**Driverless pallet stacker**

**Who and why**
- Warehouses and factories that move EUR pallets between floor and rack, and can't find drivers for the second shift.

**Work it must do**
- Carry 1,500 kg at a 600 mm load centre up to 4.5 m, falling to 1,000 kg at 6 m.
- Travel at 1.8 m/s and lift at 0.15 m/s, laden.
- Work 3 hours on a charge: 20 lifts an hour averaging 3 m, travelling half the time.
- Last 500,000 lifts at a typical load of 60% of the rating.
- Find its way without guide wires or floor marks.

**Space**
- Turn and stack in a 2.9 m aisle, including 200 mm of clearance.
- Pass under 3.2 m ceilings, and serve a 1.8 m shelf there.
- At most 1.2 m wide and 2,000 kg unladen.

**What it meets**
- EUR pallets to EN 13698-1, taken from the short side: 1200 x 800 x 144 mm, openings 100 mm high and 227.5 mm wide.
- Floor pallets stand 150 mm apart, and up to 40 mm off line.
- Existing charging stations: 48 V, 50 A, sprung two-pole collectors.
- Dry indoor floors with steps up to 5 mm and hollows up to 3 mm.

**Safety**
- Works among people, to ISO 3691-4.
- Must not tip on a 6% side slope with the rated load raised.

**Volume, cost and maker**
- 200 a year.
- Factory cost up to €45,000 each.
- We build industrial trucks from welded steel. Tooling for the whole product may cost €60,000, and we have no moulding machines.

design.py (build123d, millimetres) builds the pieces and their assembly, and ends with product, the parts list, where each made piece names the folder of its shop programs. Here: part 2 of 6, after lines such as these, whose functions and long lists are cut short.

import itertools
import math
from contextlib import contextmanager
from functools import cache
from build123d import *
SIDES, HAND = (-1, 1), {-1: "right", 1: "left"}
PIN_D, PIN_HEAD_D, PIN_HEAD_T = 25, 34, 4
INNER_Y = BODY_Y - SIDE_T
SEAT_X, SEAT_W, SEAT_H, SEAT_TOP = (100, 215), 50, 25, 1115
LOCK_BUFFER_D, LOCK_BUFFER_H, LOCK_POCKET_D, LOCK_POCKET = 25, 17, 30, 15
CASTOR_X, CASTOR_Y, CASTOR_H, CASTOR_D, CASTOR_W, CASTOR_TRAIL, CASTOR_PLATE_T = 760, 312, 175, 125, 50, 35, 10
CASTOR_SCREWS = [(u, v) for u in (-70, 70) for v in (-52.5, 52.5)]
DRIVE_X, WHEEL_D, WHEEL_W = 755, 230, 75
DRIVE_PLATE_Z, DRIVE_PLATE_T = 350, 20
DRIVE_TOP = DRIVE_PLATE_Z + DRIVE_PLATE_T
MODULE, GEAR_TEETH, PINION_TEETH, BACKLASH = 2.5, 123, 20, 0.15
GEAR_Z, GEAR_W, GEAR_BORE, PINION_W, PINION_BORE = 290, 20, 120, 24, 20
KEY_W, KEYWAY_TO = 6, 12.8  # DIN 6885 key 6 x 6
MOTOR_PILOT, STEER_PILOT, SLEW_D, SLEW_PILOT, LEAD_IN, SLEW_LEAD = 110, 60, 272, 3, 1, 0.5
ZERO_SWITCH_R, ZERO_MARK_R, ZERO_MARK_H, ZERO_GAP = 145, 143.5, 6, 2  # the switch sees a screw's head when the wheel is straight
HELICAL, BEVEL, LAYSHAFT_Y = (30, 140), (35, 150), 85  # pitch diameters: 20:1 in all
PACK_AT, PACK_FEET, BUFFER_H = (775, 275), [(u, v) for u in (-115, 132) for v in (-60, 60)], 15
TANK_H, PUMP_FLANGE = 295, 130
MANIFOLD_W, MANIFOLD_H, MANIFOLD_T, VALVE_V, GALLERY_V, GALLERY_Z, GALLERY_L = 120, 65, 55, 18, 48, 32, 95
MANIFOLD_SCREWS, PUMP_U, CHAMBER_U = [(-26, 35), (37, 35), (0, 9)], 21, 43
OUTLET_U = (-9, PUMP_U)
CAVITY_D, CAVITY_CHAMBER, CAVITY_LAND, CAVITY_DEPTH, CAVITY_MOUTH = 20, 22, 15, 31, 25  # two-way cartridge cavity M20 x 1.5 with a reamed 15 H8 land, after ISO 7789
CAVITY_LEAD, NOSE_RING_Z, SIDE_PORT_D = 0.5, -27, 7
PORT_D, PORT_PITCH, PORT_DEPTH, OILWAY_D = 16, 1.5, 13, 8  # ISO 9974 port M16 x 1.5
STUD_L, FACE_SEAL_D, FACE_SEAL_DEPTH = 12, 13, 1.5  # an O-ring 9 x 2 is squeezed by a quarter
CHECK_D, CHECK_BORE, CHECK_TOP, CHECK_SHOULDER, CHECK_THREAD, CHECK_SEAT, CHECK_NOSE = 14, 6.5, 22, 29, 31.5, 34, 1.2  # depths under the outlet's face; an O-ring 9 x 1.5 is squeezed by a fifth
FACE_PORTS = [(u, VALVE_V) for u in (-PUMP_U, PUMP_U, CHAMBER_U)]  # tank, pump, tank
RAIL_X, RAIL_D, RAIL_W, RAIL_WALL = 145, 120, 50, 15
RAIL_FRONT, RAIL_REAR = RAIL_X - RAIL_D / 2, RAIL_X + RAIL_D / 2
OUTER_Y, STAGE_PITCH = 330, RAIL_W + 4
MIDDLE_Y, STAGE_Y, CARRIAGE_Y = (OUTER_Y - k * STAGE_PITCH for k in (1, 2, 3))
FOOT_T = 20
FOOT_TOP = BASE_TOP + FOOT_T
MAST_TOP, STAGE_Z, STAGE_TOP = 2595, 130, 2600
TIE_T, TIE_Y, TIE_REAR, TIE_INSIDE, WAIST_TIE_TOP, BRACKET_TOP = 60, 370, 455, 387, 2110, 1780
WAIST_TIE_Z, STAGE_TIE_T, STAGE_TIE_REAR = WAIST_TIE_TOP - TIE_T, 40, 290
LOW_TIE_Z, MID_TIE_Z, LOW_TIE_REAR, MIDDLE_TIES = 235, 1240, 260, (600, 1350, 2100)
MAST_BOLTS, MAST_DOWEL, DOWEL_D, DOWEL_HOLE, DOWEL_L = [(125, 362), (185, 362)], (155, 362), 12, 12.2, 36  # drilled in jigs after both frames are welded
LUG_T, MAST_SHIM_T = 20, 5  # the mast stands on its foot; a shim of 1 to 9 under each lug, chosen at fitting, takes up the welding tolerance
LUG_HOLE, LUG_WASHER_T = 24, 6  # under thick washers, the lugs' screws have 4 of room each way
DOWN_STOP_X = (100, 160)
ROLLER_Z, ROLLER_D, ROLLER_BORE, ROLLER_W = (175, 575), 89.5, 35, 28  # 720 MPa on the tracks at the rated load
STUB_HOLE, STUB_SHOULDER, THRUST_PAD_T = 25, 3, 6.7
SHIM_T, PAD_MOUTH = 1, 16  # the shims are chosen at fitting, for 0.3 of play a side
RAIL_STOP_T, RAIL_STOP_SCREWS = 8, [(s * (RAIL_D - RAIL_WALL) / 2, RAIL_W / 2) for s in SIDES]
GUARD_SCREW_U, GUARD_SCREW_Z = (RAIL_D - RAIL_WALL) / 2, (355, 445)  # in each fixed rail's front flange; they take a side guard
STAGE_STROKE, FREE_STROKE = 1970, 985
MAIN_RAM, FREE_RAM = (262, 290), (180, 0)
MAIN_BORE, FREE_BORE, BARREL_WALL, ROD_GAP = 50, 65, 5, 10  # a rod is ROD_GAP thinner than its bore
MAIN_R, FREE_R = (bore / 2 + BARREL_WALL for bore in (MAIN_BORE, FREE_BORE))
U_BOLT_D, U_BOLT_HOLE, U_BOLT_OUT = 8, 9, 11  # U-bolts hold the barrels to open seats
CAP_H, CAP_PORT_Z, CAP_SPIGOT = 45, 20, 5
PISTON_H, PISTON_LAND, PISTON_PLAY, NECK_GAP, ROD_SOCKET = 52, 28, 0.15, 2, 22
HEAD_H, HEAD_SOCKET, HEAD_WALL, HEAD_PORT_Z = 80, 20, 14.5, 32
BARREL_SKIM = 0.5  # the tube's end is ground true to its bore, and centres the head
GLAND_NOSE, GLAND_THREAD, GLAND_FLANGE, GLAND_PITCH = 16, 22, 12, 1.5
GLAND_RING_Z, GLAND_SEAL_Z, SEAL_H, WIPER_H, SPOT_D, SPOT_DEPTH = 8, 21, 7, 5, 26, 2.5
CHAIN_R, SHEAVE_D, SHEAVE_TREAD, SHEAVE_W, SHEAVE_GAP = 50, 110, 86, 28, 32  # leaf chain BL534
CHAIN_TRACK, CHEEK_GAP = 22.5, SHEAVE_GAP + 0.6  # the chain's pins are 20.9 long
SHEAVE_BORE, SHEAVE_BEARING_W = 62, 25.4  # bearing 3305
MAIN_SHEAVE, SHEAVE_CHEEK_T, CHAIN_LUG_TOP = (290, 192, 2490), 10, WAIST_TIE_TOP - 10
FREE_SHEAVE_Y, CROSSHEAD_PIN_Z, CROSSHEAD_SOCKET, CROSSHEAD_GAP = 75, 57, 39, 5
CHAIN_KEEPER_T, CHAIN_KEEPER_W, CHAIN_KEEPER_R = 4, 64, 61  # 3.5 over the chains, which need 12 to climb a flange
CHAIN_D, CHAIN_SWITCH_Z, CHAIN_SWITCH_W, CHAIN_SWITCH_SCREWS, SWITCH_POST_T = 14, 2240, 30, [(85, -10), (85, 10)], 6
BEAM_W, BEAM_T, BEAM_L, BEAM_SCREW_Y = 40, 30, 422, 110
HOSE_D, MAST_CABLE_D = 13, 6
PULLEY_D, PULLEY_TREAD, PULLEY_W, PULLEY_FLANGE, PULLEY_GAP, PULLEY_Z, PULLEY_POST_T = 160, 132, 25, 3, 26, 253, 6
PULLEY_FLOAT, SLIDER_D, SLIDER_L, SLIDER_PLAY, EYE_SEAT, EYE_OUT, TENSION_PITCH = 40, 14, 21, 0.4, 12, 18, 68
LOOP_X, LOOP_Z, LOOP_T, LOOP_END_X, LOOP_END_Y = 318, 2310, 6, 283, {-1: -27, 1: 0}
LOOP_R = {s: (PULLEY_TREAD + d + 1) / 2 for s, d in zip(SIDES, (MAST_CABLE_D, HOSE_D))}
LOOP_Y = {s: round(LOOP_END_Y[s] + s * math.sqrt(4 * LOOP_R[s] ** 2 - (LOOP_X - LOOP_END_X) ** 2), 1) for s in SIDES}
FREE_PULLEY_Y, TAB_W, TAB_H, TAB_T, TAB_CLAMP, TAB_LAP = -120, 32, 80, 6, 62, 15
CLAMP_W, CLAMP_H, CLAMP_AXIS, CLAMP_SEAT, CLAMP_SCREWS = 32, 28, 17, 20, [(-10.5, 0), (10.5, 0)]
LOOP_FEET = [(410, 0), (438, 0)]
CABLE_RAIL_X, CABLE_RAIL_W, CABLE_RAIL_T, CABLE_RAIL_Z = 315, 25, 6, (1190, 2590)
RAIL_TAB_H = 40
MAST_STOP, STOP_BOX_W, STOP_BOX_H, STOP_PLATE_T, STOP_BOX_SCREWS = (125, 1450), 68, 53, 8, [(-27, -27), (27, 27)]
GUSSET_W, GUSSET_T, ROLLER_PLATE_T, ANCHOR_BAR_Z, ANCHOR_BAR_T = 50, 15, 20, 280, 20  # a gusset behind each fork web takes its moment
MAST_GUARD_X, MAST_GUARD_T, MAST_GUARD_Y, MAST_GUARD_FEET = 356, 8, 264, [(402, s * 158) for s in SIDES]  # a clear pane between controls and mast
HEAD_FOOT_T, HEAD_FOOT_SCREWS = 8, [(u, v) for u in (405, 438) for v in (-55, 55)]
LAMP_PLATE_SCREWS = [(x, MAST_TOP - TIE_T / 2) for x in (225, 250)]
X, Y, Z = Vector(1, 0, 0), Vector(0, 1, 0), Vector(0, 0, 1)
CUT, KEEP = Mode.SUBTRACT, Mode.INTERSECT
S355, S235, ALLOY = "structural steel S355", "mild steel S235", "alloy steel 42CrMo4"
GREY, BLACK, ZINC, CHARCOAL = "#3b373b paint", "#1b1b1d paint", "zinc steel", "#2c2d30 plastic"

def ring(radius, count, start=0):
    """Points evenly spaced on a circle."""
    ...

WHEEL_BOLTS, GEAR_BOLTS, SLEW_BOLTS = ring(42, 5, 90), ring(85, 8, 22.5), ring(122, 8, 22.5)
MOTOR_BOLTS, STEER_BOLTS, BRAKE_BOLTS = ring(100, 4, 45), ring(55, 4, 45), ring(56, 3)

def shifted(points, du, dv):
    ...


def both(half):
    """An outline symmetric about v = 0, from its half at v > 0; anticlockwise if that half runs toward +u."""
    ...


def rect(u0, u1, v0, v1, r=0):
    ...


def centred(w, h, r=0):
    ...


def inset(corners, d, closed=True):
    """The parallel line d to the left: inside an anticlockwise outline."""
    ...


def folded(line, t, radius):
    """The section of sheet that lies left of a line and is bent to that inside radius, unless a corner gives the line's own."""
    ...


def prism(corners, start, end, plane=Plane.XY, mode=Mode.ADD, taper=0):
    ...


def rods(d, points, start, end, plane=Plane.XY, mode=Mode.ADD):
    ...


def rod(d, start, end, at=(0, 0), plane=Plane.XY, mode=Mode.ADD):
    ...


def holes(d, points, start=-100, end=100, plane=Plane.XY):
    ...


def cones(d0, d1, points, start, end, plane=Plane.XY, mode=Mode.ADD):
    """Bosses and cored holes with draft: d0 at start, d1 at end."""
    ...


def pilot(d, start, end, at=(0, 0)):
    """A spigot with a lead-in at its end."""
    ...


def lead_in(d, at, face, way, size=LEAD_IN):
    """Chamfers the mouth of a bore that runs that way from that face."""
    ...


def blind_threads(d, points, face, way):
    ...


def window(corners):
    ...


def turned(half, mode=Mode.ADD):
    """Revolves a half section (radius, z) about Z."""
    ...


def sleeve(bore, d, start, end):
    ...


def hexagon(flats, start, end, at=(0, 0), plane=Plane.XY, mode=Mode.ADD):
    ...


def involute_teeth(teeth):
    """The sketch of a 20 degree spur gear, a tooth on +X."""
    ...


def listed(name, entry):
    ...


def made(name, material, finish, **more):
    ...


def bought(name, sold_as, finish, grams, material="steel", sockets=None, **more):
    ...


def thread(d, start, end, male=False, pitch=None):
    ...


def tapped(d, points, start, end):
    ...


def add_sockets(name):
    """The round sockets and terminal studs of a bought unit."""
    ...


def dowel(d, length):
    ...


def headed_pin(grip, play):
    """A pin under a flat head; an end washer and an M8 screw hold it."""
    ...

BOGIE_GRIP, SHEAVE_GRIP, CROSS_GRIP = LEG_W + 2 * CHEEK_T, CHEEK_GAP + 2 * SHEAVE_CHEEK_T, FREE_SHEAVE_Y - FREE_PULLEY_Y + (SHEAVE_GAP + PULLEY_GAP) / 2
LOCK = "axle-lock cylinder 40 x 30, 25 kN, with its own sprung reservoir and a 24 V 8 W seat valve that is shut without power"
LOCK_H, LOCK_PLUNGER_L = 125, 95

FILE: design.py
@bought("Lock plunger", LOCK, "chrome", 850)
def make_lock_plunger():
    with BuildPart() as p:
        with Locations((0, 0, 60)):
            Sphere(60)
        rod(40, 0, LOCK_PLUNGER_L, mode=KEEP)
    return p.part


@bought("Lock buffer", "rubber buffer 25 x 17 with an M6 stud, 180 N/mm", "black rubber", 18, "steel and rubber NBR", threads=[thread(6, (0, 0, 0), (0, 0, -8), True)])
def make_lock_buffer():
    with BuildPart() as p:
        rod(LOCK_BUFFER_D, 0, LOCK_BUFFER_H)
        rod(6, -8, 0)
    return p.part


CASTOR = "twin-wheel swivel castor 125 x 50, 1400 kg"


@bought("Castor plate", CASTOR, ZINC, 2600)
def make_castor_plate():
    with BuildPart() as p:
        prism(centred(175, 140, 13), CASTOR_H - CASTOR_PLATE_T, CASTOR_H)
        rod(110, CASTOR_H - 20, CASTOR_H - CASTOR_PLATE_T)
        rod(40, CASTOR_H - 38, CASTOR_H - 20)  # king pin
        holes(13.5, CASTOR_SCREWS, 0, CASTOR_H)
    return p.part


@bought("Castor fork", CASTOR, ZINC, 3400)
def make_castor_fork():
    top, axle, inside = CASTOR_H - 20, (-CASTOR_TRAIL, CASTOR_D / 2), CASTOR_W + 1.5
    with BuildPart() as p:
        prism([(40, top - 10), (40, 115, 15), (axle[0] + 12, 42, 15), (axle[0] - 22, 42, 15), (-42, top - 10)], -inside - 8, inside + 8, Plane.XZ)
        prism(rect(-100, 100, 0, top - 23), -inside, inside, Plane.XZ, CUT)
        rod(110, top - 20, top)
        rod(40.1, top - 18.1, top, mode=CUT)
        rod(20, -inside - 13, inside + 13, axle, Plane.XZ)
        rod(30, -0.9, 0.9, axle, Plane.XZ)
    return p.part


@bought("Castor wheel", CASTOR, "#c98a2b plastic", 1600, "polyurethane")
def make_castor_wheel():
    w = CASTOR_W / 2
    with BuildPart() as p:
        turned(both([(10.05, w), (25, w), (28, 16), (45, 16), (48, w), (CASTOR_D / 2, w, 6)]))
    return p.part


# ======== Drive and steering

GEARBOX = "helical-bevel wheel gearbox 20:1, 14 kN wheel load, with taper roller bearings and seals"
AXLE_Z, PILOT_TOP = WHEEL_D / 2, GEAR_Z + GEAR_W + 12


@bought("Gearbox housing", GEARBOX, "#4a5560 paint", 17000, "cast iron", threads=tapped(10, GEAR_BOLTS, GEAR_Z, GEAR_Z - 19))
def make_gearbox_housing():
    axle, lay = (AXLE_Z, 0), (0, LAYSHAFT_Y)
    with BuildPart() as p:
        rod(200, 238, GEAR_Z)
        rod(156, 238, 276, lay)
        pilot(GEAR_BORE - 0.04, GEAR_Z, PILOT_TOP)  # centres the steering gear and the slewing bearing
        prism(rect(-45, 45, 44, 122, 25), AXLE_Z, 240)
        rod(176, 44, 100, axle, Plane.ZX)
        rod(100, 100, 132, axle, Plane.ZX)
        hexagon(17, 100, 107, (AXLE_Z - 68, 0), Plane.ZX)  # drain plug
        rod(146, 244, 270, lay, mode=CUT)  # oil rooms and shaft seats
        rod(34, 244, 280, mode=CUT)
        rod(25.1, 280, PILOT_TOP, mode=CUT)
        rod(42, 160, 196, lay, mode=CUT)
        rod(30.1, 196, 244, lay, mode=CUT)
        rod(158, 52, 80, axle, Plane.ZX, CUT)
        rod(45.1, 44, 122.1, axle, Plane.ZX, CUT)
        holes(10, GEAR_BOLTS, GEAR_Z - 19, GEAR_Z)
    return p.part


@bought("Gearbox input", GEARBOX, "steel", 400)
def make_gearbox_input():
    with BuildPart() as p:
        rod(HELICAL[0] - 0.5, 244.1, 279.9)
        rod(25, 279.9, 335)
        hexagon(16, 310, 335, mode=CUT)  # spline
        lead_in(15, (0, 0), 335, -1, 2.5)
    return p.part


@bought("Gearbox layshaft", GEARBOX, "steel", 2600)
def make_gearbox_layshaft():
    with BuildPart() as p:
        turned([(0, 165), (BEVEL[0] / 3 - 0.3, 165), (BEVEL[0] / 2 - 0.3, 190), (BEVEL[0] / 2 - 0.3, 195.9), (15, 195.9), (15, 244.1), (22, 244.1), (22, 248), (HELICAL[1] / 2 - 0.25, 248), (HELICAL[1] / 2 - 0.25, 268), (0, 268)])
    return p.part


@bought("Gearbox output", GEARBOX, "steel", 4500, threads=tapped(12, WHEEL_BOLTS, 20, 40))
def make_gearbox_output():
    crown = LAYSHAFT_Y - BEVEL[0] / 2
    with BuildPart() as p:
        turned([(0, 6), (21.5, 6), (22.5, 7), (22.5, 20), (56, 20), (56, 40), (30, 40), (30, 43.9), (22.5, 43.9), (22.5, 54), (BEVEL[1] / 2, 54), (BEVEL[1] / 2, crown),
                (BEVEL[1] / 3, LAYSHAFT_Y - BEVEL[0] / 3), (BEVEL[1] / 3, 64), (22.5, 64), (22.5, 122), (0, 122)])
        holes(12, WHEEL_BOLTS, 20, 40)
    return p.part


DRIVE_WHEEL = "drive wheel 230 x 75, polyurethane on cast iron, five bolts"
RIM_BED = [(88, -WHEEL_W / 2), (88, -15), (92, -15), (92, 15), (88, 15), (88, WHEEL_W / 2)]  # the tyre is cast on over a rib


@bought("Drive rim", DRIVE_WHEEL, "#4a5560 paint", 5500, "cast iron")
def make_drive_rim():
    w = WHEEL_W / 2
    with BuildPart() as p:
        turned([(22.55, 5), (72, 5, 8), (78, -w), *RIM_BED, (78, w), (72, 20, 4), (22.55, 20)])
        holes(13.5, WHEEL_BOLTS)
    return p.part


@bought("Drive tyre", DRIVE_WHEEL, "#c98a2b plastic", 1500, "polyurethane")
def make_drive_tyre():
    with BuildPart() as p:
        turned([*RIM_BED, (AXLE_Z, WHEEL_W / 2, 8), (AXLE_Z, -WHEEL_W / 2, 8)])
    return p.part


@made("Steering gear", "steel C45", "blackened steel")
def make_steering_gear():
    with BuildPart() as p:
        extrude(involute_teeth(GEAR_TEETH), GEAR_W, dir=Z)
        holes(GEAR_BORE, [(0, 0)])
        lead_in(GEAR_BORE, (0, 0), 0, 1)
        holes(11, GEAR_BOLTS)
        holes(6, [(0, ZERO_MARK_R)])
    return p.part


@made("Steering pinion", ALLOY, "blackened steel")
def make_steering_pinion():
    with BuildPart() as p:
        extrude(involute_teeth(PINION_TEETH), PINION_W, dir=Z)
        holes(PINION_BORE, [(0, 0)])
        window(rect(0, KEYWAY_TO, -KEY_W / 2, KEY_W / 2))
    return p.part


SLEWING = "sealed four-point slewing bearing 120 x 272 x 43"
SLEW_Z = GEAR_Z + GEAR_W
SLEW_H = DRIVE_PLATE_Z + SLEW_PILOT - SLEW_Z


@bought("Slewing inner ring", SLEWING, "steel", 5700)
def make_slewing_inner_ring():
    with BuildPart() as p:
        turned([(GEAR_BORE / 2, 0), (104, 0), (104, 14), (110, 20), (104, 26), (104, 36), (GEAR_BORE / 2, 36)])
        lead_in(GEAR_BORE, (0, 0), 0, 1)
        holes(11, GEAR_BOLTS)
        holes(18, GEAR_BOLTS, 24, 36)
    return p.part


@bought("Slewing outer ring", SLEWING, "steel", 6100, threads=tapped(12, SLEW_BOLTS, SLEW_H, 16))
def make_slewing_outer_ring():
    r = SLEW_D / 2 - 0.04
    with BuildPart() as p:
        turned([(104.1, 5), (r, 5), (r, SLEW_H - SLEW_LEAD), (r - SLEW_LEAD, SLEW_H), (104.1, SLEW_H), (104.1, 26), (110.1, 20), (104.1, 14)])
        holes(12, SLEW_BOLTS, 16, SLEW_H)
    return p.part


TRACTION = "induction traction motor 48 V 2.5 kW 3300 rpm with sensor bearing and a separate sin/cos safety encoder"
MOTOR_H = 260


@bought("Traction motor", TRACTION, "aluminium", 17000, "aluminium", threads=tapped(6, BRAKE_BOLTS, MOTOR_H, MOTOR_H - 14),
        sockets={**{phase: ("ring M8", (112, v, 200), Z, X) for phase, v in zip("UVW", (-32, 0, 32))}, "speed": ("M12 4", (97, 0, 90), X), "safe": ("M12 8", (97, 0, 130), X)})
def make_traction_motor():
    with BuildPart() as p:
        prism(centred(166, 166, 14), 0, 14)
        pilot(MOTOR_PILOT - 0.06, 0, -8)
        rod(164, 14, MOTOR_H)
        for z in range(40, 220, 20):
            rod(174, z, z + 8)  # cooling ribs
        prism(rect(60, 102, -50, 50, 5), 178, 222)  # terminal board
        add_sockets("Traction motor")
        rod(91, 35, 225, mode=CUT)
        rod(25.1, -8, MOTOR_H, mode=CUT)
        holes(11, MOTOR_BOLTS, 0, 14)
        holes(6, BRAKE_BOLTS, MOTOR_H - 14, MOTOR_H)
    return p.part


@bought("Traction rotor", TRACTION, "steel", 8000)
def make_traction_rotor():
    with BuildPart() as p:
        turned([(0, -35), (12.5, -35), (12.5, 35.1), (18, 35.1), (18, 55), (45, 55), (45, 205), (18, 205), (18, 224.9), (12.5, 224.9), (12.5, MOTOR_H), (0, MOTOR_H)])
        hexagon(15.8, -55, -35)  # splines, with play for the run-out of the three pilots
        pilot(15.5, -55, -58)
        hexagon(19.95, MOTOR_H, MOTOR_H + 22)
    return p.part


BRAKE = "spring-applied brake 24 V 30 W, 32 N m"
BRAKE_H = 50


@bought("Brake", BRAKE, "blackened steel", 3400, sockets={"coil": ("lead", (0, -65, 35), -Y)})
def make_brake():
    with BuildPart() as p:
        turned([(16, 0), (65, 0), (65, BRAKE_H, 3), (22, BRAKE_H), (22, 14.1), (49, 14.1), (49, 5.9), (16, 5.9)])
        holes(6.6, BRAKE_BOLTS)
    return p.part


@bought("Brake disc", BRAKE, "#7a6a55 plastic", 250)
def make_brake_disc():
    with BuildPart() as p:
        rod(96, 6, 14)
        hexagon(20, 6, 14, mode=CUT)
    return p.part


STEERING = "steering servo motor 48 V 400 W with planetary gearbox 35:1, motor encoder and a two-channel absolute safety encoder"
PINION_Z = GEAR_Z - (PINION_W - GEAR_W) / 2
SHAFT_END = PINION_Z - DRIVE_TOP


@bought("Steering motor", STEERING, "black paint", 5200, "aluminium", sockets={"drive": ("M23 8", (0, 0, 245), Z), "feedback": ("M12 8", (39, 0, 222), X), "safe": ("M12 8", (41, 0, 190), X)})
def make_steering_motor():
    with BuildPart() as p:
        prism(centred(98, 98, 10), 0, 12)
        pilot(STEER_PILOT - 0.05, 0, -15)
        rod(82, 12, 105)
        prism(centred(62, 62, 8), 105, 205)
        rod(58, 205, 235)  # encoder
        add_sockets("Steering motor")
        rod(25.1, -15, 30, mode=CUT)
        rod(62, 30, 60, mode=CUT)
        holes(9, STEER_BOLTS, 0, 12)
    return p.part


@bought("Steering shaft", STEERING, "steel", 800, threads=tapped(8, [(0, 0)], SHAFT_END, SHAFT_END + 18))
def make_steering_shaft():
    with BuildPart() as p:
        rod(60, 30.1, 59.9)  # planet carrier
        rod(25, SHAFT_END + PINION_W, 31)
        rod(PINION_BORE - 0.02, SHAFT_END + 0.3, SHAFT_END + PINION_W)
        prism(rect(0, KEYWAY_TO - 0.3, 0.02 - KEY_W / 2, KEY_W / 2 - 0.02), SHAFT_END + 2, SHAFT_END + PINION_W - 2)
        holes(8, [(0, 0)], SHAFT_END, SHAFT_END + 18)
    return p.part


@bought("Zero switch", "inductive sensor M12, 4 mm range, 24 V", "nickel", 35, "brass", threads=[thread(12, (0, 0, 0), (0, 0, 65), True, 1)], sockets={"out": ("lead", (0, 0, 73), Z)})
def make_zero_switch():
    with BuildPart() as p:
        rod(12, 0, 65)
        rod(9, 65, 73)
        hexagon(17, 52, 56)  # lock nut
    return p.part


# ======== Hydraulic power pack

PACK = "hydraulic power pack 48 V 4.5 kW, sensor bearing, gear pump 6 cm3, 15 l tank with return filter"  # 9.6 l lie over the strainer; the rams take 7.3
FLANGE_TOP = TANK_H + 70


@bought("Rubber mount", "rubber buffer 30 x 15, M8 stud and M8 nut", "black rubber", 35, "steel and rubber NR", threads=[thread(8, (0, 0, 0), (0, 0, -14), True), thread(8, (0, 0, BUFFER_H), (0, 0, 5))])
def make_rubber_mount():
    with BuildPart() as p:
        rod(30, 0, BUFFER_H)
        rod(8, -14, 0)
        holes(8, [(0, 0)], 5, BUFFER_H)
    return p.part


@bought("Oil tank", PACK, "#d9d6c8 paint", 7000)
def make_oil_tank():
    plan = rect(-100, 100, -165, 105, 25)
    with BuildPart() as p:
        prism(rect(-130, 147, -80, 80, 14), 0, 4)
        prism(plan, 4, TANK_H)
        prism(inset(plan, 2), 6, TANK_H - 3, mode=CUT)
        rod(110, TANK_H - 3, TANK_H, mode=CUT)
        rod(28, TANK_H, TANK_H + 24, (45, -140))  # filler and breather
        holes(9, PACK_FEET)
    return p.part


MANIFOLD_PLACE = Plane.YZ.offset(PUMP_FLANGE / 2).shift_origin((PUMP_FLANGE / 2, 0, TANK_H + 4))


@bought("Gear pump", PACK, "aluminium", 4800, "aluminium", threads=[thread(8, MANIFOLD_PLACE.from_local_coords((*s, 0)), MANIFOLD_PLACE.from_local_coords((*s, -18))) for s in MANIFOLD_SCREWS])
def make_gear_pump():
    with BuildPart() as p:
        prism(centred(PUMP_FLANGE, PUMP_FLANGE, 4), TANK_H, FLANGE_TOP)  # centre flange
        prism(centred(80, 70, 18), TANK_H - 95, TANK_H)
        rod(18, 50, TANK_H - 95)
        rod(64, 20, 50)  # suction strainer
        holes(8, MANIFOLD_SCREWS, -18, 0, MANIFOLD_PLACE)
        holes(7, FACE_PORTS, -12, 0, MANIFOLD_PLACE)
    return p.part


@bought("Pump motor", PACK, "black paint", 17000,
        sockets={**{phase: ("ring M8", (u, -96, FLANGE_TOP + 150), -Z, -Y) for phase, u in zip("WVU", (-32, 0, 32))}, "speed": ("M12 4", (0, -78, FLANGE_TOP + 181), -Y)})
def make_pump_motor():
    with BuildPart() as p:
        turned(shifted([(0, 0), (58, 0), (58, 12), (70, 18), (70, 195, 10), (0, 195)], 0, FLANGE_TOP))
        prism(rect(-48, 48, -86, -45, 5), FLANGE_TOP + 130, FLANGE_TOP + 170)
        add_sockets("Pump motor")
    return p.part


def port(plane, oilway):
    """A tapped port in the face under that plane, and the drilling behind it."""
    holes(PORT_D, [(0, 0)], -PORT_DEPTH, 0, plane)
    holes(PORT_D - PORT_PITCH, [(0, 0)], -PORT_DEPTH - 4, 0, plane)
    holes(OILWAY_D, [(0, 0)], -oilway, 0, plane)


def cavity(plane, oilway):
    """A cartridge's thread, side chamber and sealing land, and the drilling from its nose."""
    holes(CAVITY_MOUTH, [(0, 0)], -FACE_SEAL_DEPTH, 0, plane)
    holes(CAVITY_D, [(0, 0)], -PORT_DEPTH, 0, plane)
    holes(CAVITY_D - PORT_PITCH, [(0, 0)], -CAVITY_CHAMBER, 0, plane)
    cones(CAVITY_LAND + 2 * CAVITY_LEAD, CAVITY_LAND, [(0, 0)], -CAVITY_CHAMBER, -CAVITY_CHAMBER - CAVITY_LEAD / math.tan(math.radians(30)), plane, CUT)
    holes(CAVITY_LAND, [(0, 0)], -CAVITY_DEPTH, 0, plane)
    holes(CAVITY_LAND - 0.5, [(0, 0)], -CAVITY_DEPTH - 1, 0, plane)
    holes(OILWAY_D, [(0, 0)], -oilway, 0, plane)


# The pump feeds the relief valve's nose and, through the check valve under the second outlet, the gallery with both outlets and the sensor.
# From the gallery, oil gets to the tank only through the holding valve and then the lowering valve, each from its side to its nose.
END_CAVITIES = [Plane((s * MANIFOLD_W / 2, VALVE_V, GALLERY_Z), z_dir=s * X) for s in SIDES]
TOP_CAVITY = Plane((-CHAMBER_U, MANIFOLD_H, GALLERY_Z), z_dir=Y)
OUTLET_PORTS = [Plane((u, MANIFOLD_H, GALLERY_Z), z_dir=Y) for u in OUTLET_U]
SENSOR_PORT = Plane((MANIFOLD_W / 2, GALLERY_V, GALLERY_Z), x_dir=-Z, z_dir=X)
END_OILWAY, TOP_OILWAY = MANIFOLD_W / 2 - PUMP_U + 5, MANIFOLD_H - VALVE_V - 5
OUTLET_OILWAY, CHECK_OILWAY = MANIFOLD_H - GALLERY_V + 5, MANIFOLD_H - VALVE_V


@made("Manifold", "aluminium 6061-T6", "aluminium")
def make_manifold():
    with BuildPart() as p:
        prism(rect(-MANIFOLD_W / 2, MANIFOLD_W / 2, 0, MANIFOLD_H), 0, MANIFOLD_T)
        for plane in END_CAVITIES:
            cavity(plane, END_OILWAY)
        cavity(TOP_CAVITY, TOP_OILWAY)
        for plane in OUTLET_PORTS:
            port(plane, OUTLET_OILWAY)
        for d, depth in ((PORT_D - PORT_PITCH, CHECK_TOP), (CHECK_D, CHECK_THREAD), (CHECK_D - PORT_PITCH, CHECK_SEAT), (CHECK_BORE, CHECK_OILWAY)):
            holes(d, [(0, 0)], -depth, 0, OUTLET_PORTS[1])
        port(SENSOR_PORT, GALLERY_L)
        holes(SIDE_PORT_D, FACE_PORTS, 0, GALLERY_Z)
        holes(FACE_SEAL_D, FACE_PORTS, 0, FACE_SEAL_DEPTH)
        holes(9, MANIFOLD_SCREWS)
    return p.part


@listed("Manifold ring", {"bought": "ORING 9x2"})
def make_manifold_ring():
    with BuildPart() as p:
        Torus(FACE_SEAL_D / 2 - 1, 1)
    return p.part


STUD = [thread(PORT_D, (0, 0, 0), (0, 0, -STUD_L), True, PORT_PITCH)]


def port_stud():
    # the stud's captive sealing ring is not drawn
    rod(PORT_D, -STUD_L, 0)
    hexagon(22, 0, 8)


CARTRIDGE = [thread(CAVITY_D, (0, 0, -FACE_SEAL_DEPTH), (0, 0, -STUD_L), True, PORT_PITCH)]
NOSE_GROOVE = CAVITY_LAND / 2 - 1.2  # an O-ring 12.5 x 1.5 is squeezed by a fifth


def cartridge():
    # drawn shut, without the poppet and the drillings inside
    r, end = CAVITY_LAND / 2 - 0.03, 0.5 - CAVITY_DEPTH
    turned([(0, end), (r - 0.5, end), (r, end + 0.5), (r, NOSE_RING_Z - 1), (NOSE_GROOVE, NOSE_RING_Z - 1), (NOSE_GROOVE, NOSE_RING_Z + 1), (r, NOSE_RING_Z + 1),
            (r, -STUD_L), (CAVITY_D / 2, -STUD_L), (CAVITY_D / 2, 0), (0, 0)])
    hexagon(27, 0, 10)


def solenoid_valve():
    with BuildPart() as p:
        cartridge()
        rod(36, 10, 62)
        rod(20, 62, 75)
    return p.part


@listed("Nose ring", {"bought": "ORING 12.5x1.5"})
def make_nose_ring():
    with BuildPart() as p:
        Torus(7, 0.75)
    return p.part


@listed("Cartridge ring", {"bought": "ORING 20x2"})
def make_cartridge_ring():
    with BuildPart() as p:
        Torus(CAVITY_D / 2 + 1, 1)
    return p.part


@bought("Lowering valve", "pressure-compensated proportional flow cartridge M20 x 1.5, 25 l/min, 24 V 20 W, shut without power, with manual release", "black paint", 420,
        threads=CARTRIDGE, sockets={"coil": ("lead", (0, 0, 75), Z)})
def make_lowering_valve():
    return solenoid_valve()


@bought("Holding valve", "poppet cartridge M20 x 1.5, 24 V 16 W, shut without power, with manual release", "black paint", 380, threads=CARTRIDGE, sockets={"coil": ("lead", (0, 0, 75), Z)})
def make_holding_valve():
    return solenoid_valve()


@bought("Relief valve", "pressure relief cartridge M20 x 1.5, 190 bar", ZINC, 140, threads=CARTRIDGE)
def make_relief_valve():
    with BuildPart() as p:
        cartridge()
        rod(18, 10, 28)
        hexagon(13, 28, 35)
    return p.part


@bought("Check valve", "screw-in check valve M14 x 1.5, 20 l/min, 350 bar", "blackened steel", 9,
        threads=[thread(CHECK_D, (0, 0, -CHECK_TOP), (0, 0, -CHECK_SHOULDER), True, PORT_PITCH)])
def make_check_valve():
    # drawn shut, without its ball and spring
    r, land, face = CHECK_D / 2, (CHECK_D - PORT_PITCH) / 2 - 0.1, CHECK_NOSE - CHECK_SEAT
    with BuildPart() as p:
        turned([(0, -CHECK_SEAT), (4.5, -CHECK_SEAT), (4.5, face), (land, face), (land, -CHECK_SHOULDER), (r, -CHECK_SHOULDER), (r, -CHECK_TOP), (0, -CHECK_TOP)])
        hexagon(6, -CHECK_TOP - 4, -CHECK_TOP, mode=CUT)
    return p.part


@listed("Check ring", {"bought": "ORING 9x1.5"})
def make_check_ring():
    with BuildPart() as p:
        Torus(5.25, 0.75)
    return p.part

@bought("Pressure sensor", "two-channel safety pressure sensor 250 bar, 24 V", "steel", 70, threads=STUD, sockets={"out": ("lead", (-10, 0, 28), -X)})
def make_pressure_sensor():
    with BuildPart() as p:
        port_stud()
        rod(20, 8, 36)
    return p.part


@bought("Hose nipple", "straight hydraulic fitting M16 x 1.5, DN8", ZINC, 50, threads=STUD, sockets={"hose": ("fitting", (0, 0, 36), Z)})
def make_hose_nipple():
    with BuildPart() as p:
        port_stud()
        rod(17, 8, 36)
        holes(7, [(0, 0)])
    return p.part


def elbow(reach, leg):
    port_stud()
    rod(18, 8, reach + 10)
    rod(17, 0, leg, (0, reach), Plane.YZ)
    holes(7, [(0, 0)], -STUD_L, reach + 4)
    holes(6, [(0, reach)], 0, leg, Plane.YZ)


ELBOW_REACH, ELBOW_LEG, SHORT_LEG = 22, 30, 16
LONG_REACH = LOOP_END_X - FREE_RAM[0] - FREE_R + SPOT_DEPTH


@bought("Hose elbow", "adjustable hydraulic elbow M16 x 1.5 with hose-burst valve", ZINC, 95, threads=STUD, sockets={"hose": ("fitting", (ELBOW_LEG, 0, ELBOW_REACH), X)})
def make_hose_elbow():
    with BuildPart() as p:
        elbow(ELBOW_REACH, ELBOW_LEG)
    return p.part


@bought("Long elbow", "long adjustable hydraulic elbow M16 x 1.5 with hose-burst valve", ZINC, 170, threads=STUD, sockets={"hose": ("fitting", (SHORT_LEG, 0, LONG_REACH), X)})
def make_long_elbow():
    with BuildPart() as p:
        elbow(LONG_REACH, SHORT_LEG)
    return p.part


@bought("Bleed plug", "bleed plug M16 x 1.5", ZINC, 30, threads=STUD)
def make_bleed_plug():
    with BuildPart() as p:
        port_stud()
    return p.part


# ======== Mast: three welded frames of rolled channel

def channel(length):
    d, inside = RAIL_D / 2, RAIL_D / 2 - RAIL_WALL
    prism([(-d, 0), (d, 0), (d, RAIL_W), (inside, RAIL_W), (inside, RAIL_WALL), (-inside, RAIL_WALL), (-inside, RAIL_W), (-d, RAIL_W)], 0, length)


@made("Fixed rail", S355, BLACK)
def make_fixed_rail():
    places = [(s * GUARD_SCREW_U, z - FOOT_TOP) for s in SIDES for z in GUARD_SCREW_Z]  # tapped for either hand
    with BuildPart() as p:
        channel(MAST_TOP - FOOT_TOP)
        holes(8, places, -16, 0, Plane.XZ)
        holes(6.8, places, -21, 0, Plane.XZ)
    return p.part


@made("Stage rail", S355, BLACK)
def make_stage_rail():
    length = STAGE_TOP - STAGE_Z
    with BuildPart() as p:
        channel(length)
        holes(STUB_HOLE, [(0, z - STAGE_Z) for z in ROLLER_Z], plane=Plane.XZ)
        holes(8, RAIL_STOP_SCREWS, length - 16, length)
        holes(6.8, RAIL_STOP_SCREWS, length - 21, length)
    return p.part


SPIGOT_D = 25


@made("Mast foot", S355, BLACK)
def make_mast_foot():
    inside = CARRIAGE_Y - ROLLER_PLATE_T - 6
    with BuildPart() as p:
        prism(both([(185, inside, 10), (RAIL_FRONT - 7, inside, 5), (RAIL_FRONT - 7, INNER_Y - 3, 5), (300, INNER_Y - 3, 20)]), 0, FOOT_T)
        holes(17.5, both(MAST_BOLTS))
        holes(DOWEL_HOLE, both([MAST_DOWEL]))
        holes(SPIGOT_D, both([MAIN_RAM]))
    return p.part


@listed("Mast dowel", {"bought": f"ISO2338 {DOWEL_D}x{DOWEL_L}"})
def make_mast_dowel():
    return dowel(DOWEL_D, DOWEL_L)


@made("Down stop", S355, BLACK)
def make_down_stop():
    """Carriage and inner stage land on it, so that a slack chain doesn't set the forks on the legs."""
    with BuildPart() as p:
        prism(rect(*DOWN_STOP_X, CARRIAGE_Y - ROLLER_PLATE_T, STAGE_Y, 5), 0, STAGE_Z - FOOT_TOP)
    return p.part


def fixed_tie(front):
    """A horseshoe round both rails and both cylinders."""
    outside = [(front, OUTER_Y + 20, 10), (RAIL_REAR - 30, TIE_Y, 60), (335, TIE_Y, 100), (TIE_REAR, 318, 25)]
    inside = [(front, OUTER_Y), (335, OUTER_Y, 10), (TIE_INSIDE, 265, 30)]
    prism(both(outside) + both(inside)[::-1], 0, TIE_T)


def u_bolt_holes(z):
    holes(U_BOLT_HOLE, [(MAIN_RAM[0] + s * (MAIN_R + U_BOLT_D / 2), z) for s in SIDES], -TIE_Y, TIE_Y, Plane.XZ)


@made("Top tie", S355, BLACK)
def make_top_tie():
    with BuildPart() as p:
        fixed_tie(RAIL_X - 20)
        blind_threads(10, HEAD_FOOT_SCREWS, TIE_T, -1)
        holes(10, shifted(LAMP_PLATE_SCREWS, 0, TIE_T - MAST_TOP), -TIE_Y, TIE_Y, Plane.XZ)
    return p.part


@made("Waist tie", S355, BLACK)
def make_waist_tie():
    """Carries the main chains' anchors: 9 kN each bend its arms to 50 MPa."""
    with BuildPart() as p:
        fixed_tie(RAIL_FRONT)
        blind_threads(8, [at for y in LOOP_Y.values() for at in shifted(LOOP_FEET, 0, y)], TIE_T, -1)
        blind_threads(6, MAST_GUARD_FEET, 0, 1)
        u_bolt_holes(TIE_T / 2)
    return p.part


@made("Cylinder bracket", S355, BLACK)
def make_cylinder_bracket():
    front, rear = RAIL_FRONT + 8, MAIN_RAM[0] + MAIN_R + 22
    with BuildPart() as p:
        prism([(front, OUTER_Y), (rear, OUTER_Y), (rear, TIE_Y, 8), (RAIL_REAR - 10, TIE_Y, 60), (front, OUTER_Y + 15, 10)], 0, STAGE_TIE_T)
        u_bolt_holes(STAGE_TIE_T / 2)
    return p.part


@made("Barrel packer", S355, BLACK)
def make_barrel_packer():
    """Lies between the U-bolt's legs; its thickness is chosen at fitting, to set the barrel parallel to its rail."""
    leg = MAIN_R + U_BOLT_D / 2
    with BuildPart() as p:
        prism(centred(2 * leg, 36, 3), 0, OUTER_Y - MAIN_RAM[1] - MAIN_R)
        holes(U_BOLT_HOLE, [(s * leg, 0) for s in SIDES])
    return p.part


MAIN_U, FREE_U = (MAIN_R, TIE_Y - MAIN_RAM[1]), (FREE_R, LOW_TIE_REAR - FREE_RAM[0])  # the barrel's radius, and from its axis to the nuts


def u_bolt_threads(r, reach):
    return [thread(U_BOLT_D, (s * (r + U_BOLT_D / 2), 0, reach - 15), (s * (r + U_BOLT_D / 2), 0, reach + U_BOLT_OUT), True) for s in SIDES]


def u_bolt(r, reach):
    leg = r + U_BOLT_D / 2
    with BuildPart() as p:
        with BuildSketch(), Locations((leg, 0)):
            Circle(U_BOLT_D / 2)
        revolve(axis=Axis.Y, revolution_arc=180)
        rods(U_BOLT_D, [(s * leg, 0) for s in SIDES], 0, reach + U_BOLT_OUT)
    return p.part


@bought("Main U-bolt", "U-bolt M8 for a 60 tube", ZINC, 110, threads=u_bolt_threads(*MAIN_U))
def make_main_u_bolt():
    return u_bolt(*MAIN_U)


@bought("Free U-bolt", "U-bolt M8 for a 75 tube", ZINC, 120, threads=u_bolt_threads(*FREE_U))
def make_free_u_bolt():
    return u_bolt(*FREE_U)


@made("Mast lug", S355, BLACK)
def make_mast_lug():
    with BuildPart() as p:
        prism([(SEAT_X[0], OUTER_Y), (RAIL_REAR + 5, OUTER_Y), (RAIL_REAR + 5, INNER_Y - 3, 10), (SEAT_X[0], INNER_Y - 3, 10)], 0, LUG_T)
        holes(LUG_HOLE, MAST_BOLTS)
    return p.part


@bought("Thick washer", "thick washer 17 x 40 x 6", ZINC, 48)
def make_thick_washer():
    with BuildPart() as p:
        sleeve(17, 40, 0, LUG_WASHER_T)  # DIN 7349
    return p.part


@made("Mast shim", S235, ZINC)
def make_mast_shim():
    """Slides in from the front, round both screws."""
    (x, y), _ = MAST_BOLTS
    with BuildPart() as p:
        prism(rect(SEAT_X[0], RAIL_REAR + 5, y - 22, y + 22, 4), 0, MAST_SHIM_T)
        window(rect(x - 9, SEAT_X[1] + 20, y - 9, y + 9, 8))
    return p.part


@made("Cable rail", S355, BLACK)
def make_cable_rail():
    with BuildPart() as p:
        prism(centred(CABLE_RAIL_W, CABLE_RAIL_T), 0, CABLE_RAIL_Z[1] - CABLE_RAIL_Z[0])
    return p.part


@made("Rail tab", S355, BLACK)
def make_rail_tab():
    """Ties the cable rail's foot to the mast."""
    with BuildPart() as p:
        prism(rect(RAIL_REAR - 40, CABLE_RAIL_X + CABLE_RAIL_W / 2, CABLE_RAIL_Z[0], CABLE_RAIL_Z[0] + RAIL_TAB_H, 5), 0, CABLE_RAIL_T)
    return p.part


@made("Cable stay", S355, BLACK)
def make_cable_stay():
    with BuildPart() as p:
        prism(centred(CABLE_RAIL_T, CABLE_RAIL_W), 0, MID_TIE_Z - LOW_TIE_Z - TIE_T)
    return p.part


# The inner stage's lower ties pass inside the middle stage's, and these between the chains and inside the cylinders.
STAGE_SHOULDER = [(RAIL_REAR, STAGE_Y - 2), (212, STAGE_Y - 2), (224, 178)]
STAGE_TIE = [(RAIL_REAR - 10, STAGE_Y - RAIL_W), (RAIL_REAR, STAGE_Y - RAIL_W), *STAGE_SHOULDER, (LOW_TIE_REAR, 155, 15)]
MIDDLE_SHOULDER = [(RAIL_REAR, MIDDLE_Y), (217, MIDDLE_Y), (224, 260, 30), (248, 246, 30), (300, 246, 40)]
MIDDLE_INSIDE = [(RAIL_REAR, MIDDLE_Y - RAIL_W), (215, MIDDLE_Y - RAIL_W), (222, 215), (265, 215, 6), (265, 105, 30), (298, 48, 20)]


@made("Middle top tie", S355, BLACK)
def make_middle_top_tie():
    outside = [(RAIL_REAR, MIDDLE_Y), (215, MIDDLE_Y), (225, 322, 20), (292, 322, 28), (298, 270, 20), (375, 160, 30)]
    inside = [*MIDDLE_INSIDE[:2], (229, 183), (300, 122, 15)]
    with BuildPart() as p:
        prism(both(outside) + both(inside)[::-1], 0, STAGE_TIE_T)
        holes(13.5, both([MAIN_RAM]))
    return p.part


@made("Middle tie", S355, BLACK)
def make_middle_tie():
    with BuildPart() as p:
        prism(both(MIDDLE_SHOULDER + [(300, 120, 20), (338, 56, 30)]) + both(MIDDLE_INSIDE)[::-1], 0, TIE_T)
    return p.part


BEAM_X = MAIN_SHEAVE[0] - CHAIN_R


@made("Middle foot tie", S355, BLACK)
def make_middle_foot_tie():
    """It lies under the inner stage, so it can be wide."""
    inside = [MIDDLE_INSIDE[0], (211, MIDDLE_Y - RAIL_W), (211, 150, 20), (250, 100, 20)]
    with BuildPart() as p:
        prism(both(MIDDLE_SHOULDER + [(308, 160, 20), (338, 125, 20)]) + both(inside)[::-1], 0, STAGE_TIE_T)
        holes(52, both([(BEAM_X + 8, MAIN_SHEAVE[1])]))  # a socket reaches the anchor's nut
    return p.part


@made("Sheave cheek", S355, BLACK)
def make_sheave_cheek():
    top = STAGE_TOP - STAGE_TIE_T - MAIN_SHEAVE[2]
    with BuildPart() as p:
        prism([(-26, -28, 22), (26, -28, 22), (26, top), (-26, top)], 0, SHEAVE_CHEEK_T)
        holes(PIN_D, [(0, 0)])
    return p.part


@made("Inner top tie", S355, BLACK)
def make_inner_top_tie():
    with BuildPart() as p:
        prism(both([(235, 60, 20), (RAIL_REAR, 130), *STAGE_SHOULDER, (STAGE_TIE_REAR, 115, 15)]), 0, STAGE_TIE_T)
    return p.part


COLLAR_D, STAGE_GLAND = 2 * FREE_R + 42, (FREE_RAM[0] + LOOP_R[-1], FREE_PULLEY_Y)


@made("Inner middle tie", S355, BLACK)
def make_inner_middle_tie():
    with BuildPart() as p:
        prism(both(STAGE_TIE), 0, STAGE_TIE_T)
        holes(2 * FREE_R, [FREE_RAM])  # an open saddle for the barrel
        holes(U_BOLT_HOLE, [(s * (FREE_R + U_BOLT_D / 2), STAGE_TIE_T / 2) for s in SIDES], FREE_RAM[0], LOW_TIE_REAR, Plane.YZ)
        holes(17.5, both([(FREE_RAM[0] + CHAIN_R, FREE_SHEAVE_Y)]))
        window(shifted(rect(-12, 30, -14, 14, 10), *STAGE_GLAND))  # cable way
    return p.part


@made("Inner foot tie", S355, BLACK)
def make_inner_foot_tie():
    with BuildPart() as p:
        prism(both(STAGE_TIE), 0, TIE_T)
        rod(COLLAR_D, 0, TIE_T, FREE_RAM)
        holes(SPIGOT_D, [FREE_RAM])
        holes(13.5, both([(BEAM_X, BEAM_SCREW_Y)]))
    return p.part


@made("Anchor beam", S355, BLACK)
def make_anchor_beam():
    with BuildPart() as p:
        prism(centred(BEAM_W, BEAM_T), 0, BEAM_L)
        holes(17.5, shifted(both([(0, MAIN_SHEAVE[1])]), 0, BEAM_L / 2), plane=Plane.XZ)
        holes(12, shifted(both([(0, BEAM_SCREW_Y)]), 0, BEAM_L / 2), plane=Plane.XZ)
    return p.part


CHAIN_LUG_X = MAIN_SHEAVE[0] + CHAIN_R


@made("Chain lug", S355, BLACK)
def make_chain_lug():
    with BuildPart() as p:
        prism(both([(-19, 17, 15), (10, 17, 30), (TIE_INSIDE - CHAIN_LUG_X, 32)]), 0, STAGE_TIE_T)
        holes(17.5, [(0, 0)])
    return p.part


CHAIN_SWITCH_X = CHAIN_LUG_X + CHAIN_D / 2


@made("Switch post", S355, BLACK)
def make_switch_post():
    u, foot = CHAIN_SWITCH_SCREWS[0][0], WAIST_TIE_TOP - CHAIN_SWITCH_Z
    with BuildPart() as p:
        prism([(u - 35, foot), (u + 12, foot), (u + 12, 20, 6), (u - 35, 20, 6)], 0, SWITCH_POST_T)
        holes(4, CHAIN_SWITCH_SCREWS)
    return p.part


@bought("Chain switch", "safety position switch with roller plunger, EN 50047, two contacts, 24 V", "#26282c plastic", 90, "PBT", sockets={"contacts": ("lead", (104, 0, 0), X)})
def make_chain_switch():
    """The taut chain holds its plunger in; a slack chain lets it out."""
    # case and plunger as one piece
    w = CHAIN_SWITCH_W / 2
    with BuildPart() as p:
        rod(11, -4, 4, (5.5, 0))
        rod(10, 7, 22, plane=Plane.YZ)
        prism(rect(22, 38, -12, 12, 2), -12, 12)
        prism(rect(38, 92, -w, w, 2), -w, w)
        rod(18, 92, 104, plane=Plane.YZ)  # cable gland
        holes(4.5, CHAIN_SWITCH_SCREWS)
    return p.part


@made("Stop plate", S355, BLACK)
def make_stop_plate():
    with BuildPart() as p:
        prism(centred(STOP_BOX_W, STOP_BOX_W + 40, 6), 0, STOP_PLATE_T)
        holes(4, STOP_BOX_SCREWS)
    return p.part


STOP_STATION = "emergency stop station IP66, two opening contacts, two through terminals, gland for one or two cables, 24 V 3 A"


@bought("Stop box", STOP_STATION, "#f2c51c plastic", 150, "PC", sockets={"contacts": ("lead", (0, -STOP_BOX_W / 2 - 14, 16), -Y)})
def make_stop_box():
    with BuildPart() as p:
        prism(centred(STOP_BOX_W, STOP_BOX_W, 6), 0, STOP_BOX_H)
        rod(20, STOP_BOX_W / 2, STOP_BOX_W / 2 + 14, (0, 16), Plane.XZ)  # cable gland
        holes(4.5, STOP_BOX_SCREWS)
        holes(8, STOP_BOX_SCREWS, UNIT_FOOT, STOP_BOX_H)
    return p.part


@bought("Stop knob", STOP_STATION, "#d5221c plastic", 25, "PA6")
def make_stop_knob():
    with BuildPart() as p:
        turned(shifted([(0, 0), (15, 0), (15, 6), (10, 7), (10, 15), (20, 16), (20, 28, 6), (0, 30)], 0, STOP_BOX_H))
    return p.part


@made("Loop bracket", S355, BLACK)
def make_loop_bracket():
    face = LOOP_X + CLAMP_AXIS
    line = [(face, LOOP_Z + 20), (face, LOOP_Z - 28), (TIE_INSIDE - 12, WAIST_TIE_TOP), (TIE_REAR - 3, WAIST_TIE_TOP)]
    with BuildPart() as p:
        prism(folded(line, LOOP_T, 9), -CLAMP_W / 2, CLAMP_W / 2, Plane.XZ)
        holes(9, LOOP_FEET, WAIST_TIE_TOP, WAIST_TIE_TOP + LOOP_T)
        holes(5, shifted(CLAMP_SCREWS, 0, LOOP_Z), face, face + LOOP_T, Plane.YZ)
    return p.part


@made("Clamp tab", S355, BLACK)
def make_clamp_tab():
    with BuildPart() as p:
        prism([(-TAB_W / 2, -TAB_CLAMP), (TAB_W / 2, -TAB_CLAMP), (TAB_W / 2, TAB_H - TAB_CLAMP, 8), (-TAB_W / 2, TAB_H - TAB_CLAMP, 8)], 0, TAB_T)
        holes(5, CLAMP_SCREWS)
    return p.part


@made("Pulley post", S355, BLACK)
def make_pulley_post():
    foot, top = STAGE_Z + STAGE_TIE_T - PULLEY_Z, PULLEY_FLOAT + 20
    with BuildPart() as p:
        prism([(-25, foot), (25, foot), (18, top, 12), (-18, top, 12)], 0, PULLEY_POST_T)
        with BuildSketch(), Locations((0, PULLEY_FLOAT / 2)):
            SlotOverall(PULLEY_FLOAT + SLIDER_D, SLIDER_D + SLIDER_PLAY, rotation=90)
        extrude(amount=PULLEY_POST_T, mode=CUT)
        holes(8, [(0, -TENSION_PITCH)])
    return p.part


@made("Pulley slider", "phosphor bronze", "bronze")
def make_pulley_slider():
    """Screwed to the pulley's pin through the post's slot; the spring hangs on its neck."""
    r, neck, flange = SLIDER_D / 2, EYE_SEAT / 2, PULLEY_POST_T + SLIDER_PLAY
    with BuildPart() as p:
        turned([(4.25, 0), (r, 0), (r, flange), (15, flange), (15, flange + 3), (neck, flange + 3), (neck, SLIDER_L), (4.25, SLIDER_L)])
    return p.part


@made("Spring sleeve", "free-cutting steel 11SMnPb30", ZINC)
def make_spring_sleeve():
    with BuildPart() as p:
        sleeve(8.5, EYE_SEAT, 0, SLIDER_L - PULLEY_POST_T)
    return p.part


@bought("Tension spring", "extension spring 1.6 x 16 with two full eyes, free length 62, 1 N/mm", ZINC, 19, "spring steel")
def make_tension_spring():
    """Fitted 80 long inside its eyes it pulls with 26 N, and with 66 N at the slot's top."""
    wire, r = 1.6, 7.2
    inward = r - (wire + EYE_SEAT) / 2
    with BuildPart() as p:
        with Locations(Plane.XZ), Locations((0, inward), (0, TENSION_PITCH - inward)):
            Torus(r, wire / 2)
        rod(2 * r + wire, inward + r - 0.4, TENSION_PITCH - inward - r + 0.4)  # the coils
    return p.part


@made("Pulley", "acetal (POM)", "black plastic")
def make_pulley():
    bore, w, groove = (PIN_D + 0.2) / 2, PULLEY_W / 2, PULLEY_W / 2 - PULLEY_FLANGE
    with BuildPart() as p:
        turned(both([(bore, w - 0.5), (bore + 0.5, w), (PULLEY_D / 2 - 1, w), (PULLEY_D / 2, w - 1), (PULLEY_D / 2, groove), (PULLEY_TREAD / 2, groove)]))
    return p.part


@made("Pulley pin", ALLOY, "steel")
def make_pulley_pin():
    with BuildPart() as p:
        headed_pin(PULLEY_GAP, 0.02)
    return p.part


@made("Pulley spacer", "free-cutting steel 11SMnPb30", ZINC)
def make_pulley_spacer():
    with BuildPart() as p:
        sleeve(PIN_D + 0.2, PIN_HEAD_D, 0, -FREE_PULLEY_Y - FREE_SHEAVE_Y - (SHEAVE_GAP + PULLEY_W) / 2 - 0.1)
    return p.part


def clamp_body(bore):
    prism(centred(CLAMP_W, 30, 3), 0, CLAMP_H)
    holes(bore, [(0, CLAMP_AXIS)], plane=Plane.XZ)
    holes(5.5, CLAMP_SCREWS)
    holes(9, CLAMP_SCREWS, CLAMP_SEAT, CLAMP_H)


@bought("Hose clamp", "two-part block clamp for 13 mm", "#2f6b3a plastic", 18, "PP")
def make_hose_clamp():
    with BuildPart() as p:
        clamp_body(HOSE_D)
    return p.part


@bought("Cable clamp", "two-part block clamp for 6 mm", "#2f6b3a plastic", 18, "PP")
def make_cable_clamp():
    with BuildPart() as p:
        clamp_body(MAST_CABLE_D)
    return p.part


# ---- Rollers

STUB_END = STUB_SHOULDER + ROLLER_W


@made("Roller stub", S355, "steel")
def make_roller_stub():
    spigot, seat = (STUB_HOLE - 0.2) / 2, (ROLLER_BORE - 0.02) / 2
    with BuildPart() as p:
        turned([(0, -10), (spigot - 1, -10), (spigot, -9), (spigot, 0), (23, 0), (23, STUB_SHOULDER), (seat, STUB_SHOULDER), (seat, STUB_END - 1), (seat - 1, STUB_END), (0, STUB_END)])
        holes(6, [(0, 0)], STUB_END - 14, STUB_END)
        holes(5, [(0, 0)], STUB_END - 18, STUB_END)
    return p.part


MAST_ROLLER = "sealed mast roller bearing 35 x 89.5 x 28, full complement, C0 75 kN"


@bought("Roller inner ring", MAST_ROLLER, "steel", 270)
def make_roller_inner_ring():
    with BuildPart() as p:
        sleeve(ROLLER_BORE, 48, 0, ROLLER_W)
        sleeve(48, 56, 4, ROLLER_W - 4)
    return p.part


@bought("Mast roller", MAST_ROLLER, "steel", 840)
def make_mast_roller():
    with BuildPart() as p:
        turned([(24.05, 0.3), (ROLLER_D / 2, 0.3, 1), (ROLLER_D / 2, ROLLER_W - 0.3, 1), (24.05, ROLLER_W - 0.3)])
        rod(56.1, 3.95, ROLLER_W - 3.95, mode=CUT)
    return p.part


@made("Thrust pad", "phosphor bronze", "bronze")
def make_thrust_pad():
    with BuildPart() as p:
        turned([(3.3, 0), (22, 0), (22, THRUST_PAD_T - 1), (21, THRUST_PAD_T), (PAD_MOUTH / 2, THRUST_PAD_T), (3.3, THRUST_PAD_T + 3.3 - PAD_MOUTH / 2)])
    return p.part


@made("Pad shim", "steel DC01", "steel")
def make_pad_shim():
    with BuildPart() as p:
        rod(44, 0, SHIM_T)
        holes(6.6, [(0, 0)])
    return p.part


@made("Rail stop", S355, BLACK)
def make_rail_stop():
    """Closes a rail's top, so that nothing runs out when the forks rest on a rack while the mast sinks."""
    with BuildPart() as p:
        prism(rect(-RAIL_D / 2 - 5, RAIL_D / 2 + 5, 0, RAIL_W, 5), 0, RAIL_STOP_T)
        holes(9, RAIL_STOP_SCREWS)
    return p.part


# ---- Sheaves and chain anchors

@made("Sheave", "steel C45", "blackened steel")
def make_sheave():
    w, seat, rim, tread = SHEAVE_W / 2, (SHEAVE_BORE - 0.03) / 2, SHEAVE_D / 2, SHEAVE_TREAD / 2
    floor, track = -SHEAVE_BEARING_W / 2, CHAIN_TRACK / 2
    with BuildPart() as p:
        turned([(seat - 3, -w - 1), (rim - 0.5, -w - 1), (rim, -w - 0.5), (rim, -track), (tread, -track), (tread, track), (rim, track), (rim, w - 0.5), (rim - 0.5, w), (seat + 0.5, w), (seat, w - 0.5), (seat, floor), (seat - 3, floor)])
    return p.part


SHEAVE_BEARING = "double-row ball bearing 3305-2RS, 25 x 62 x 25.4"


@bought("Sheave bearing inner", SHEAVE_BEARING, "steel", 140)
def make_sheave_bearing_inner():
    with BuildPart() as p:
        sleeve(PIN_D, 37, -SHEAVE_BEARING_W / 2, SHEAVE_BEARING_W / 2)
        sleeve(37, 44, -9, 9)
    return p.part


@bought("Sheave bearing outer", SHEAVE_BEARING, "steel", 210)
def make_sheave_bearing_outer():
    with BuildPart() as p:
        sleeve(37.1, SHEAVE_BORE, -SHEAVE_BEARING_W / 2, SHEAVE_BEARING_W / 2)
        rod(44.1, -9.05, 9.05, mode=CUT)
    return p.part


@made("Sheave spacer", "free-cutting steel 11SMnPb30", ZINC)
def make_sheave_spacer():
    with BuildPart() as p:
        sleeve(PIN_D + 0.2, PIN_HEAD_D, 0, (SHEAVE_GAP - SHEAVE_BEARING_W) / 2)
    return p.part


@made("Sheave pin", ALLOY, "steel")
def make_sheave_pin():
    with BuildPart() as p:
        headed_pin(SHEAVE_GRIP, 0.02)
    return p.part


@made("Crosshead pin", ALLOY, "steel")
def make_crosshead_pin():
    with BuildPart() as p:
        headed_pin(CROSS_GRIP, 0.02)
    return p.part


CROSSHEAD_L, CROSSHEAD_W, CROSSHEAD_H = 2 * FREE_SHEAVE_Y - SHEAVE_GAP, 80, 80
CROSSHEAD_SCREWS, CROSSHEAD_BORE = ring(19, 2), FREE_BORE - ROD_GAP + 0.1
CROSSHEAD_MOUTH = Plane((0, -CROSSHEAD_H / 2, CROSSHEAD_L / 2), x_dir=X, z_dir=Y)


@made("Crosshead", S355, BLACK)
def make_crosshead():
    """Its socket takes the moment if one chain carries alone: 2.45 kN m press on it with 220 MPa, and bend the rod to 150."""
    with BuildPart() as p:
        prism(centred(CROSSHEAD_W, CROSSHEAD_H), 0, CROSSHEAD_L)
        holes(PIN_D, [(0, CROSSHEAD_PIN_Z - CROSSHEAD_H / 2)], 0, CROSSHEAD_L)
        holes(CROSSHEAD_BORE, [(0, 0)], 0, CROSSHEAD_SOCKET, CROSSHEAD_MOUTH)
        cones(CROSSHEAD_BORE + 2 * LEAD_IN, CROSSHEAD_BORE, [(0, 0)], 0, LEAD_IN, CROSSHEAD_MOUTH, CUT)
        holes(9, CROSSHEAD_SCREWS, plane=CROSSHEAD_MOUTH)
    return p.part


@made("Chain keeper", S235, BLACK)
def make_chain_keeper():
    """A wing over each free sheave keeps a slack chain between its flanges."""
    wing = CROSSHEAD_PIN_Z + CHAIN_KEEPER_R - CROSSHEAD_H
    half = [(FREE_SHEAVE_Y + SHEAVE_GAP / 2, wing), (45, wing), (45, 0)]
    with BuildPart() as p:
        prism(folded([(-u, v) for u, v in half] + half[::-1], CHAIN_KEEPER_T, CHAIN_KEEPER_T), -CHAIN_KEEPER_W / 2, CHAIN_KEEPER_W / 2, Plane.YZ)
        holes(9, CROSSHEAD_SCREWS)
    return p.part


NUT_H, TAKE_UP, ANCHOR_TAIL = 14.8, 45, 62  # two anchors draw a chain in by 90, over 3% of the longest
ANCHOR_NECK = round(NUT_H + TAKE_UP)
ANCHOR_EYE = ANCHOR_NECK + 28


@bought("Chain anchor", "leaf chain anchor bolt M16 x 122 for BL534, with pin", ZINC, 320, threads=[thread(16, (0, 0, ANCHOR_NECK), (0, 0, -ANCHOR_TAIL), True)])
def make_chain_anchor():
    with BuildPart() as p:
        rod(16, -ANCHOR_TAIL, ANCHOR_NECK + 2)
        prism([(-11, ANCHOR_NECK + 2), (11, ANCHOR_NECK + 2), (11, ANCHOR_EYE + 9, 8), (-11, ANCHOR_EYE + 9, 8)], -12, 12, Plane.XZ)
        for s in SIDES:
            prism(rect(-15, 15, s * 2, s * 7), ANCHOR_EYE - 10, ANCHOR_EYE + 10, mode=CUT)
        rod(6, -13, 13, (0, ANCHOR_EYE), Plane.XZ)
    return p.part


# ---- Three single-acting plunger cylinders, each with a port at its top for the air

PISTON_Z = CAP_H + CAP_SPIGOT
GLAND_IN = GLAND_NOSE + GLAND_THREAD
ROD_SEAT = PISTON_H - ROD_SOCKET
FREE_ROD_L = ROD_SOCKET + FREE_STROKE + GLAND_IN + GLAND_FLANGE + CROSSHEAD_GAP + CROSSHEAD_SOCKET
MAIN_ROD_L = STAGE_TOP - STAGE_TIE_T - FOOT_TOP - PISTON_Z - ROD_SEAT


def gland_z(stroke):
    """The piston stops under the gland, this high over the cylinder's seat."""
    return PISTON_Z + PISTON_H + stroke


def side_port(radius, z):
    return Plane((radius - SPOT_DEPTH, 0, z), x_dir=Z, z_dir=X)


def barrel(bore, stroke):
    r, out, end = bore / 2, bore / 2 + BARREL_WALL, gland_z(stroke) + GLAND_IN - HEAD_H + HEAD_SOCKET - CAP_H
    shoulder = end - HEAD_SOCKET - 2
    turned([(r, 0), (out, 0), (out, shoulder), (out - BARREL_SKIM, shoulder), (out - BARREL_SKIM, end), (r, end)])


def cylinder_base(bore, plate):
    r, plug, spigot, end = bore / 2 + BARREL_WALL, bore / 2 - 0.15, SPIGOT_D / 2 - 0.1, 0.5 - plate
    turned([(0, end), (spigot - 1, end), (spigot, end + 1), (spigot, 0), (r, 0), (r, CAP_H), (plug, CAP_H), (plug, PISTON_Z - 1), (plug - 1, PISTON_Z), (0, PISTON_Z)])
    holes(8, [(0, 0)], end, end + 16)
    holes(6.8, [(0, 0)], end, end + 21)
    holes(10, [(0, 0)], CAP_PORT_Z - 6, PISTON_Z)
    holes(SPOT_D, [(0, 0)], 0, 10, side_port(r, CAP_PORT_Z))
    port(side_port(r, CAP_PORT_Z), r - SPOT_DEPTH)


def gland_thread(bore, male):
    start, end = (GLAND_NOSE, GLAND_IN - 4) if male else (HEAD_H, HEAD_H - GLAND_THREAD + 3)
    return thread(bore + 6, (0, 0, start), (0, 0, end), male, GLAND_PITCH)


def cylinder_head(bore):
    top = HEAD_H
    r, out, socket, land = bore / 2, bore / 2 + HEAD_WALL, bore / 2 + BARREL_WALL - BARREL_SKIM + 0.02, top - GLAND_THREAD - 1
    turned([(socket, 0), (out - 1, 0), (out, 1), (out, top - 1), (out - 1, top), (r + 3, top), (r + 3, land + 4), (r + 3.3, land + 4), (r + 3.3, land),
            (r + 1, land), (r, land - 2), (r, HEAD_SOCKET), (socket, HEAD_SOCKET)])


def head_port(bore):
    return side_port(bore / 2 + HEAD_WALL, HEAD_PORT_Z)


def ported_head(bore):
    cylinder_head(bore)
    holes(SPOT_D, [(0, 0)], 0, 10, head_port(bore))
    holes(PORT_D, [(0, 0)], -HEAD_WALL - 4, 0, head_port(bore))


SPANNER_D, SPANNER_DEPTH = 5, 6
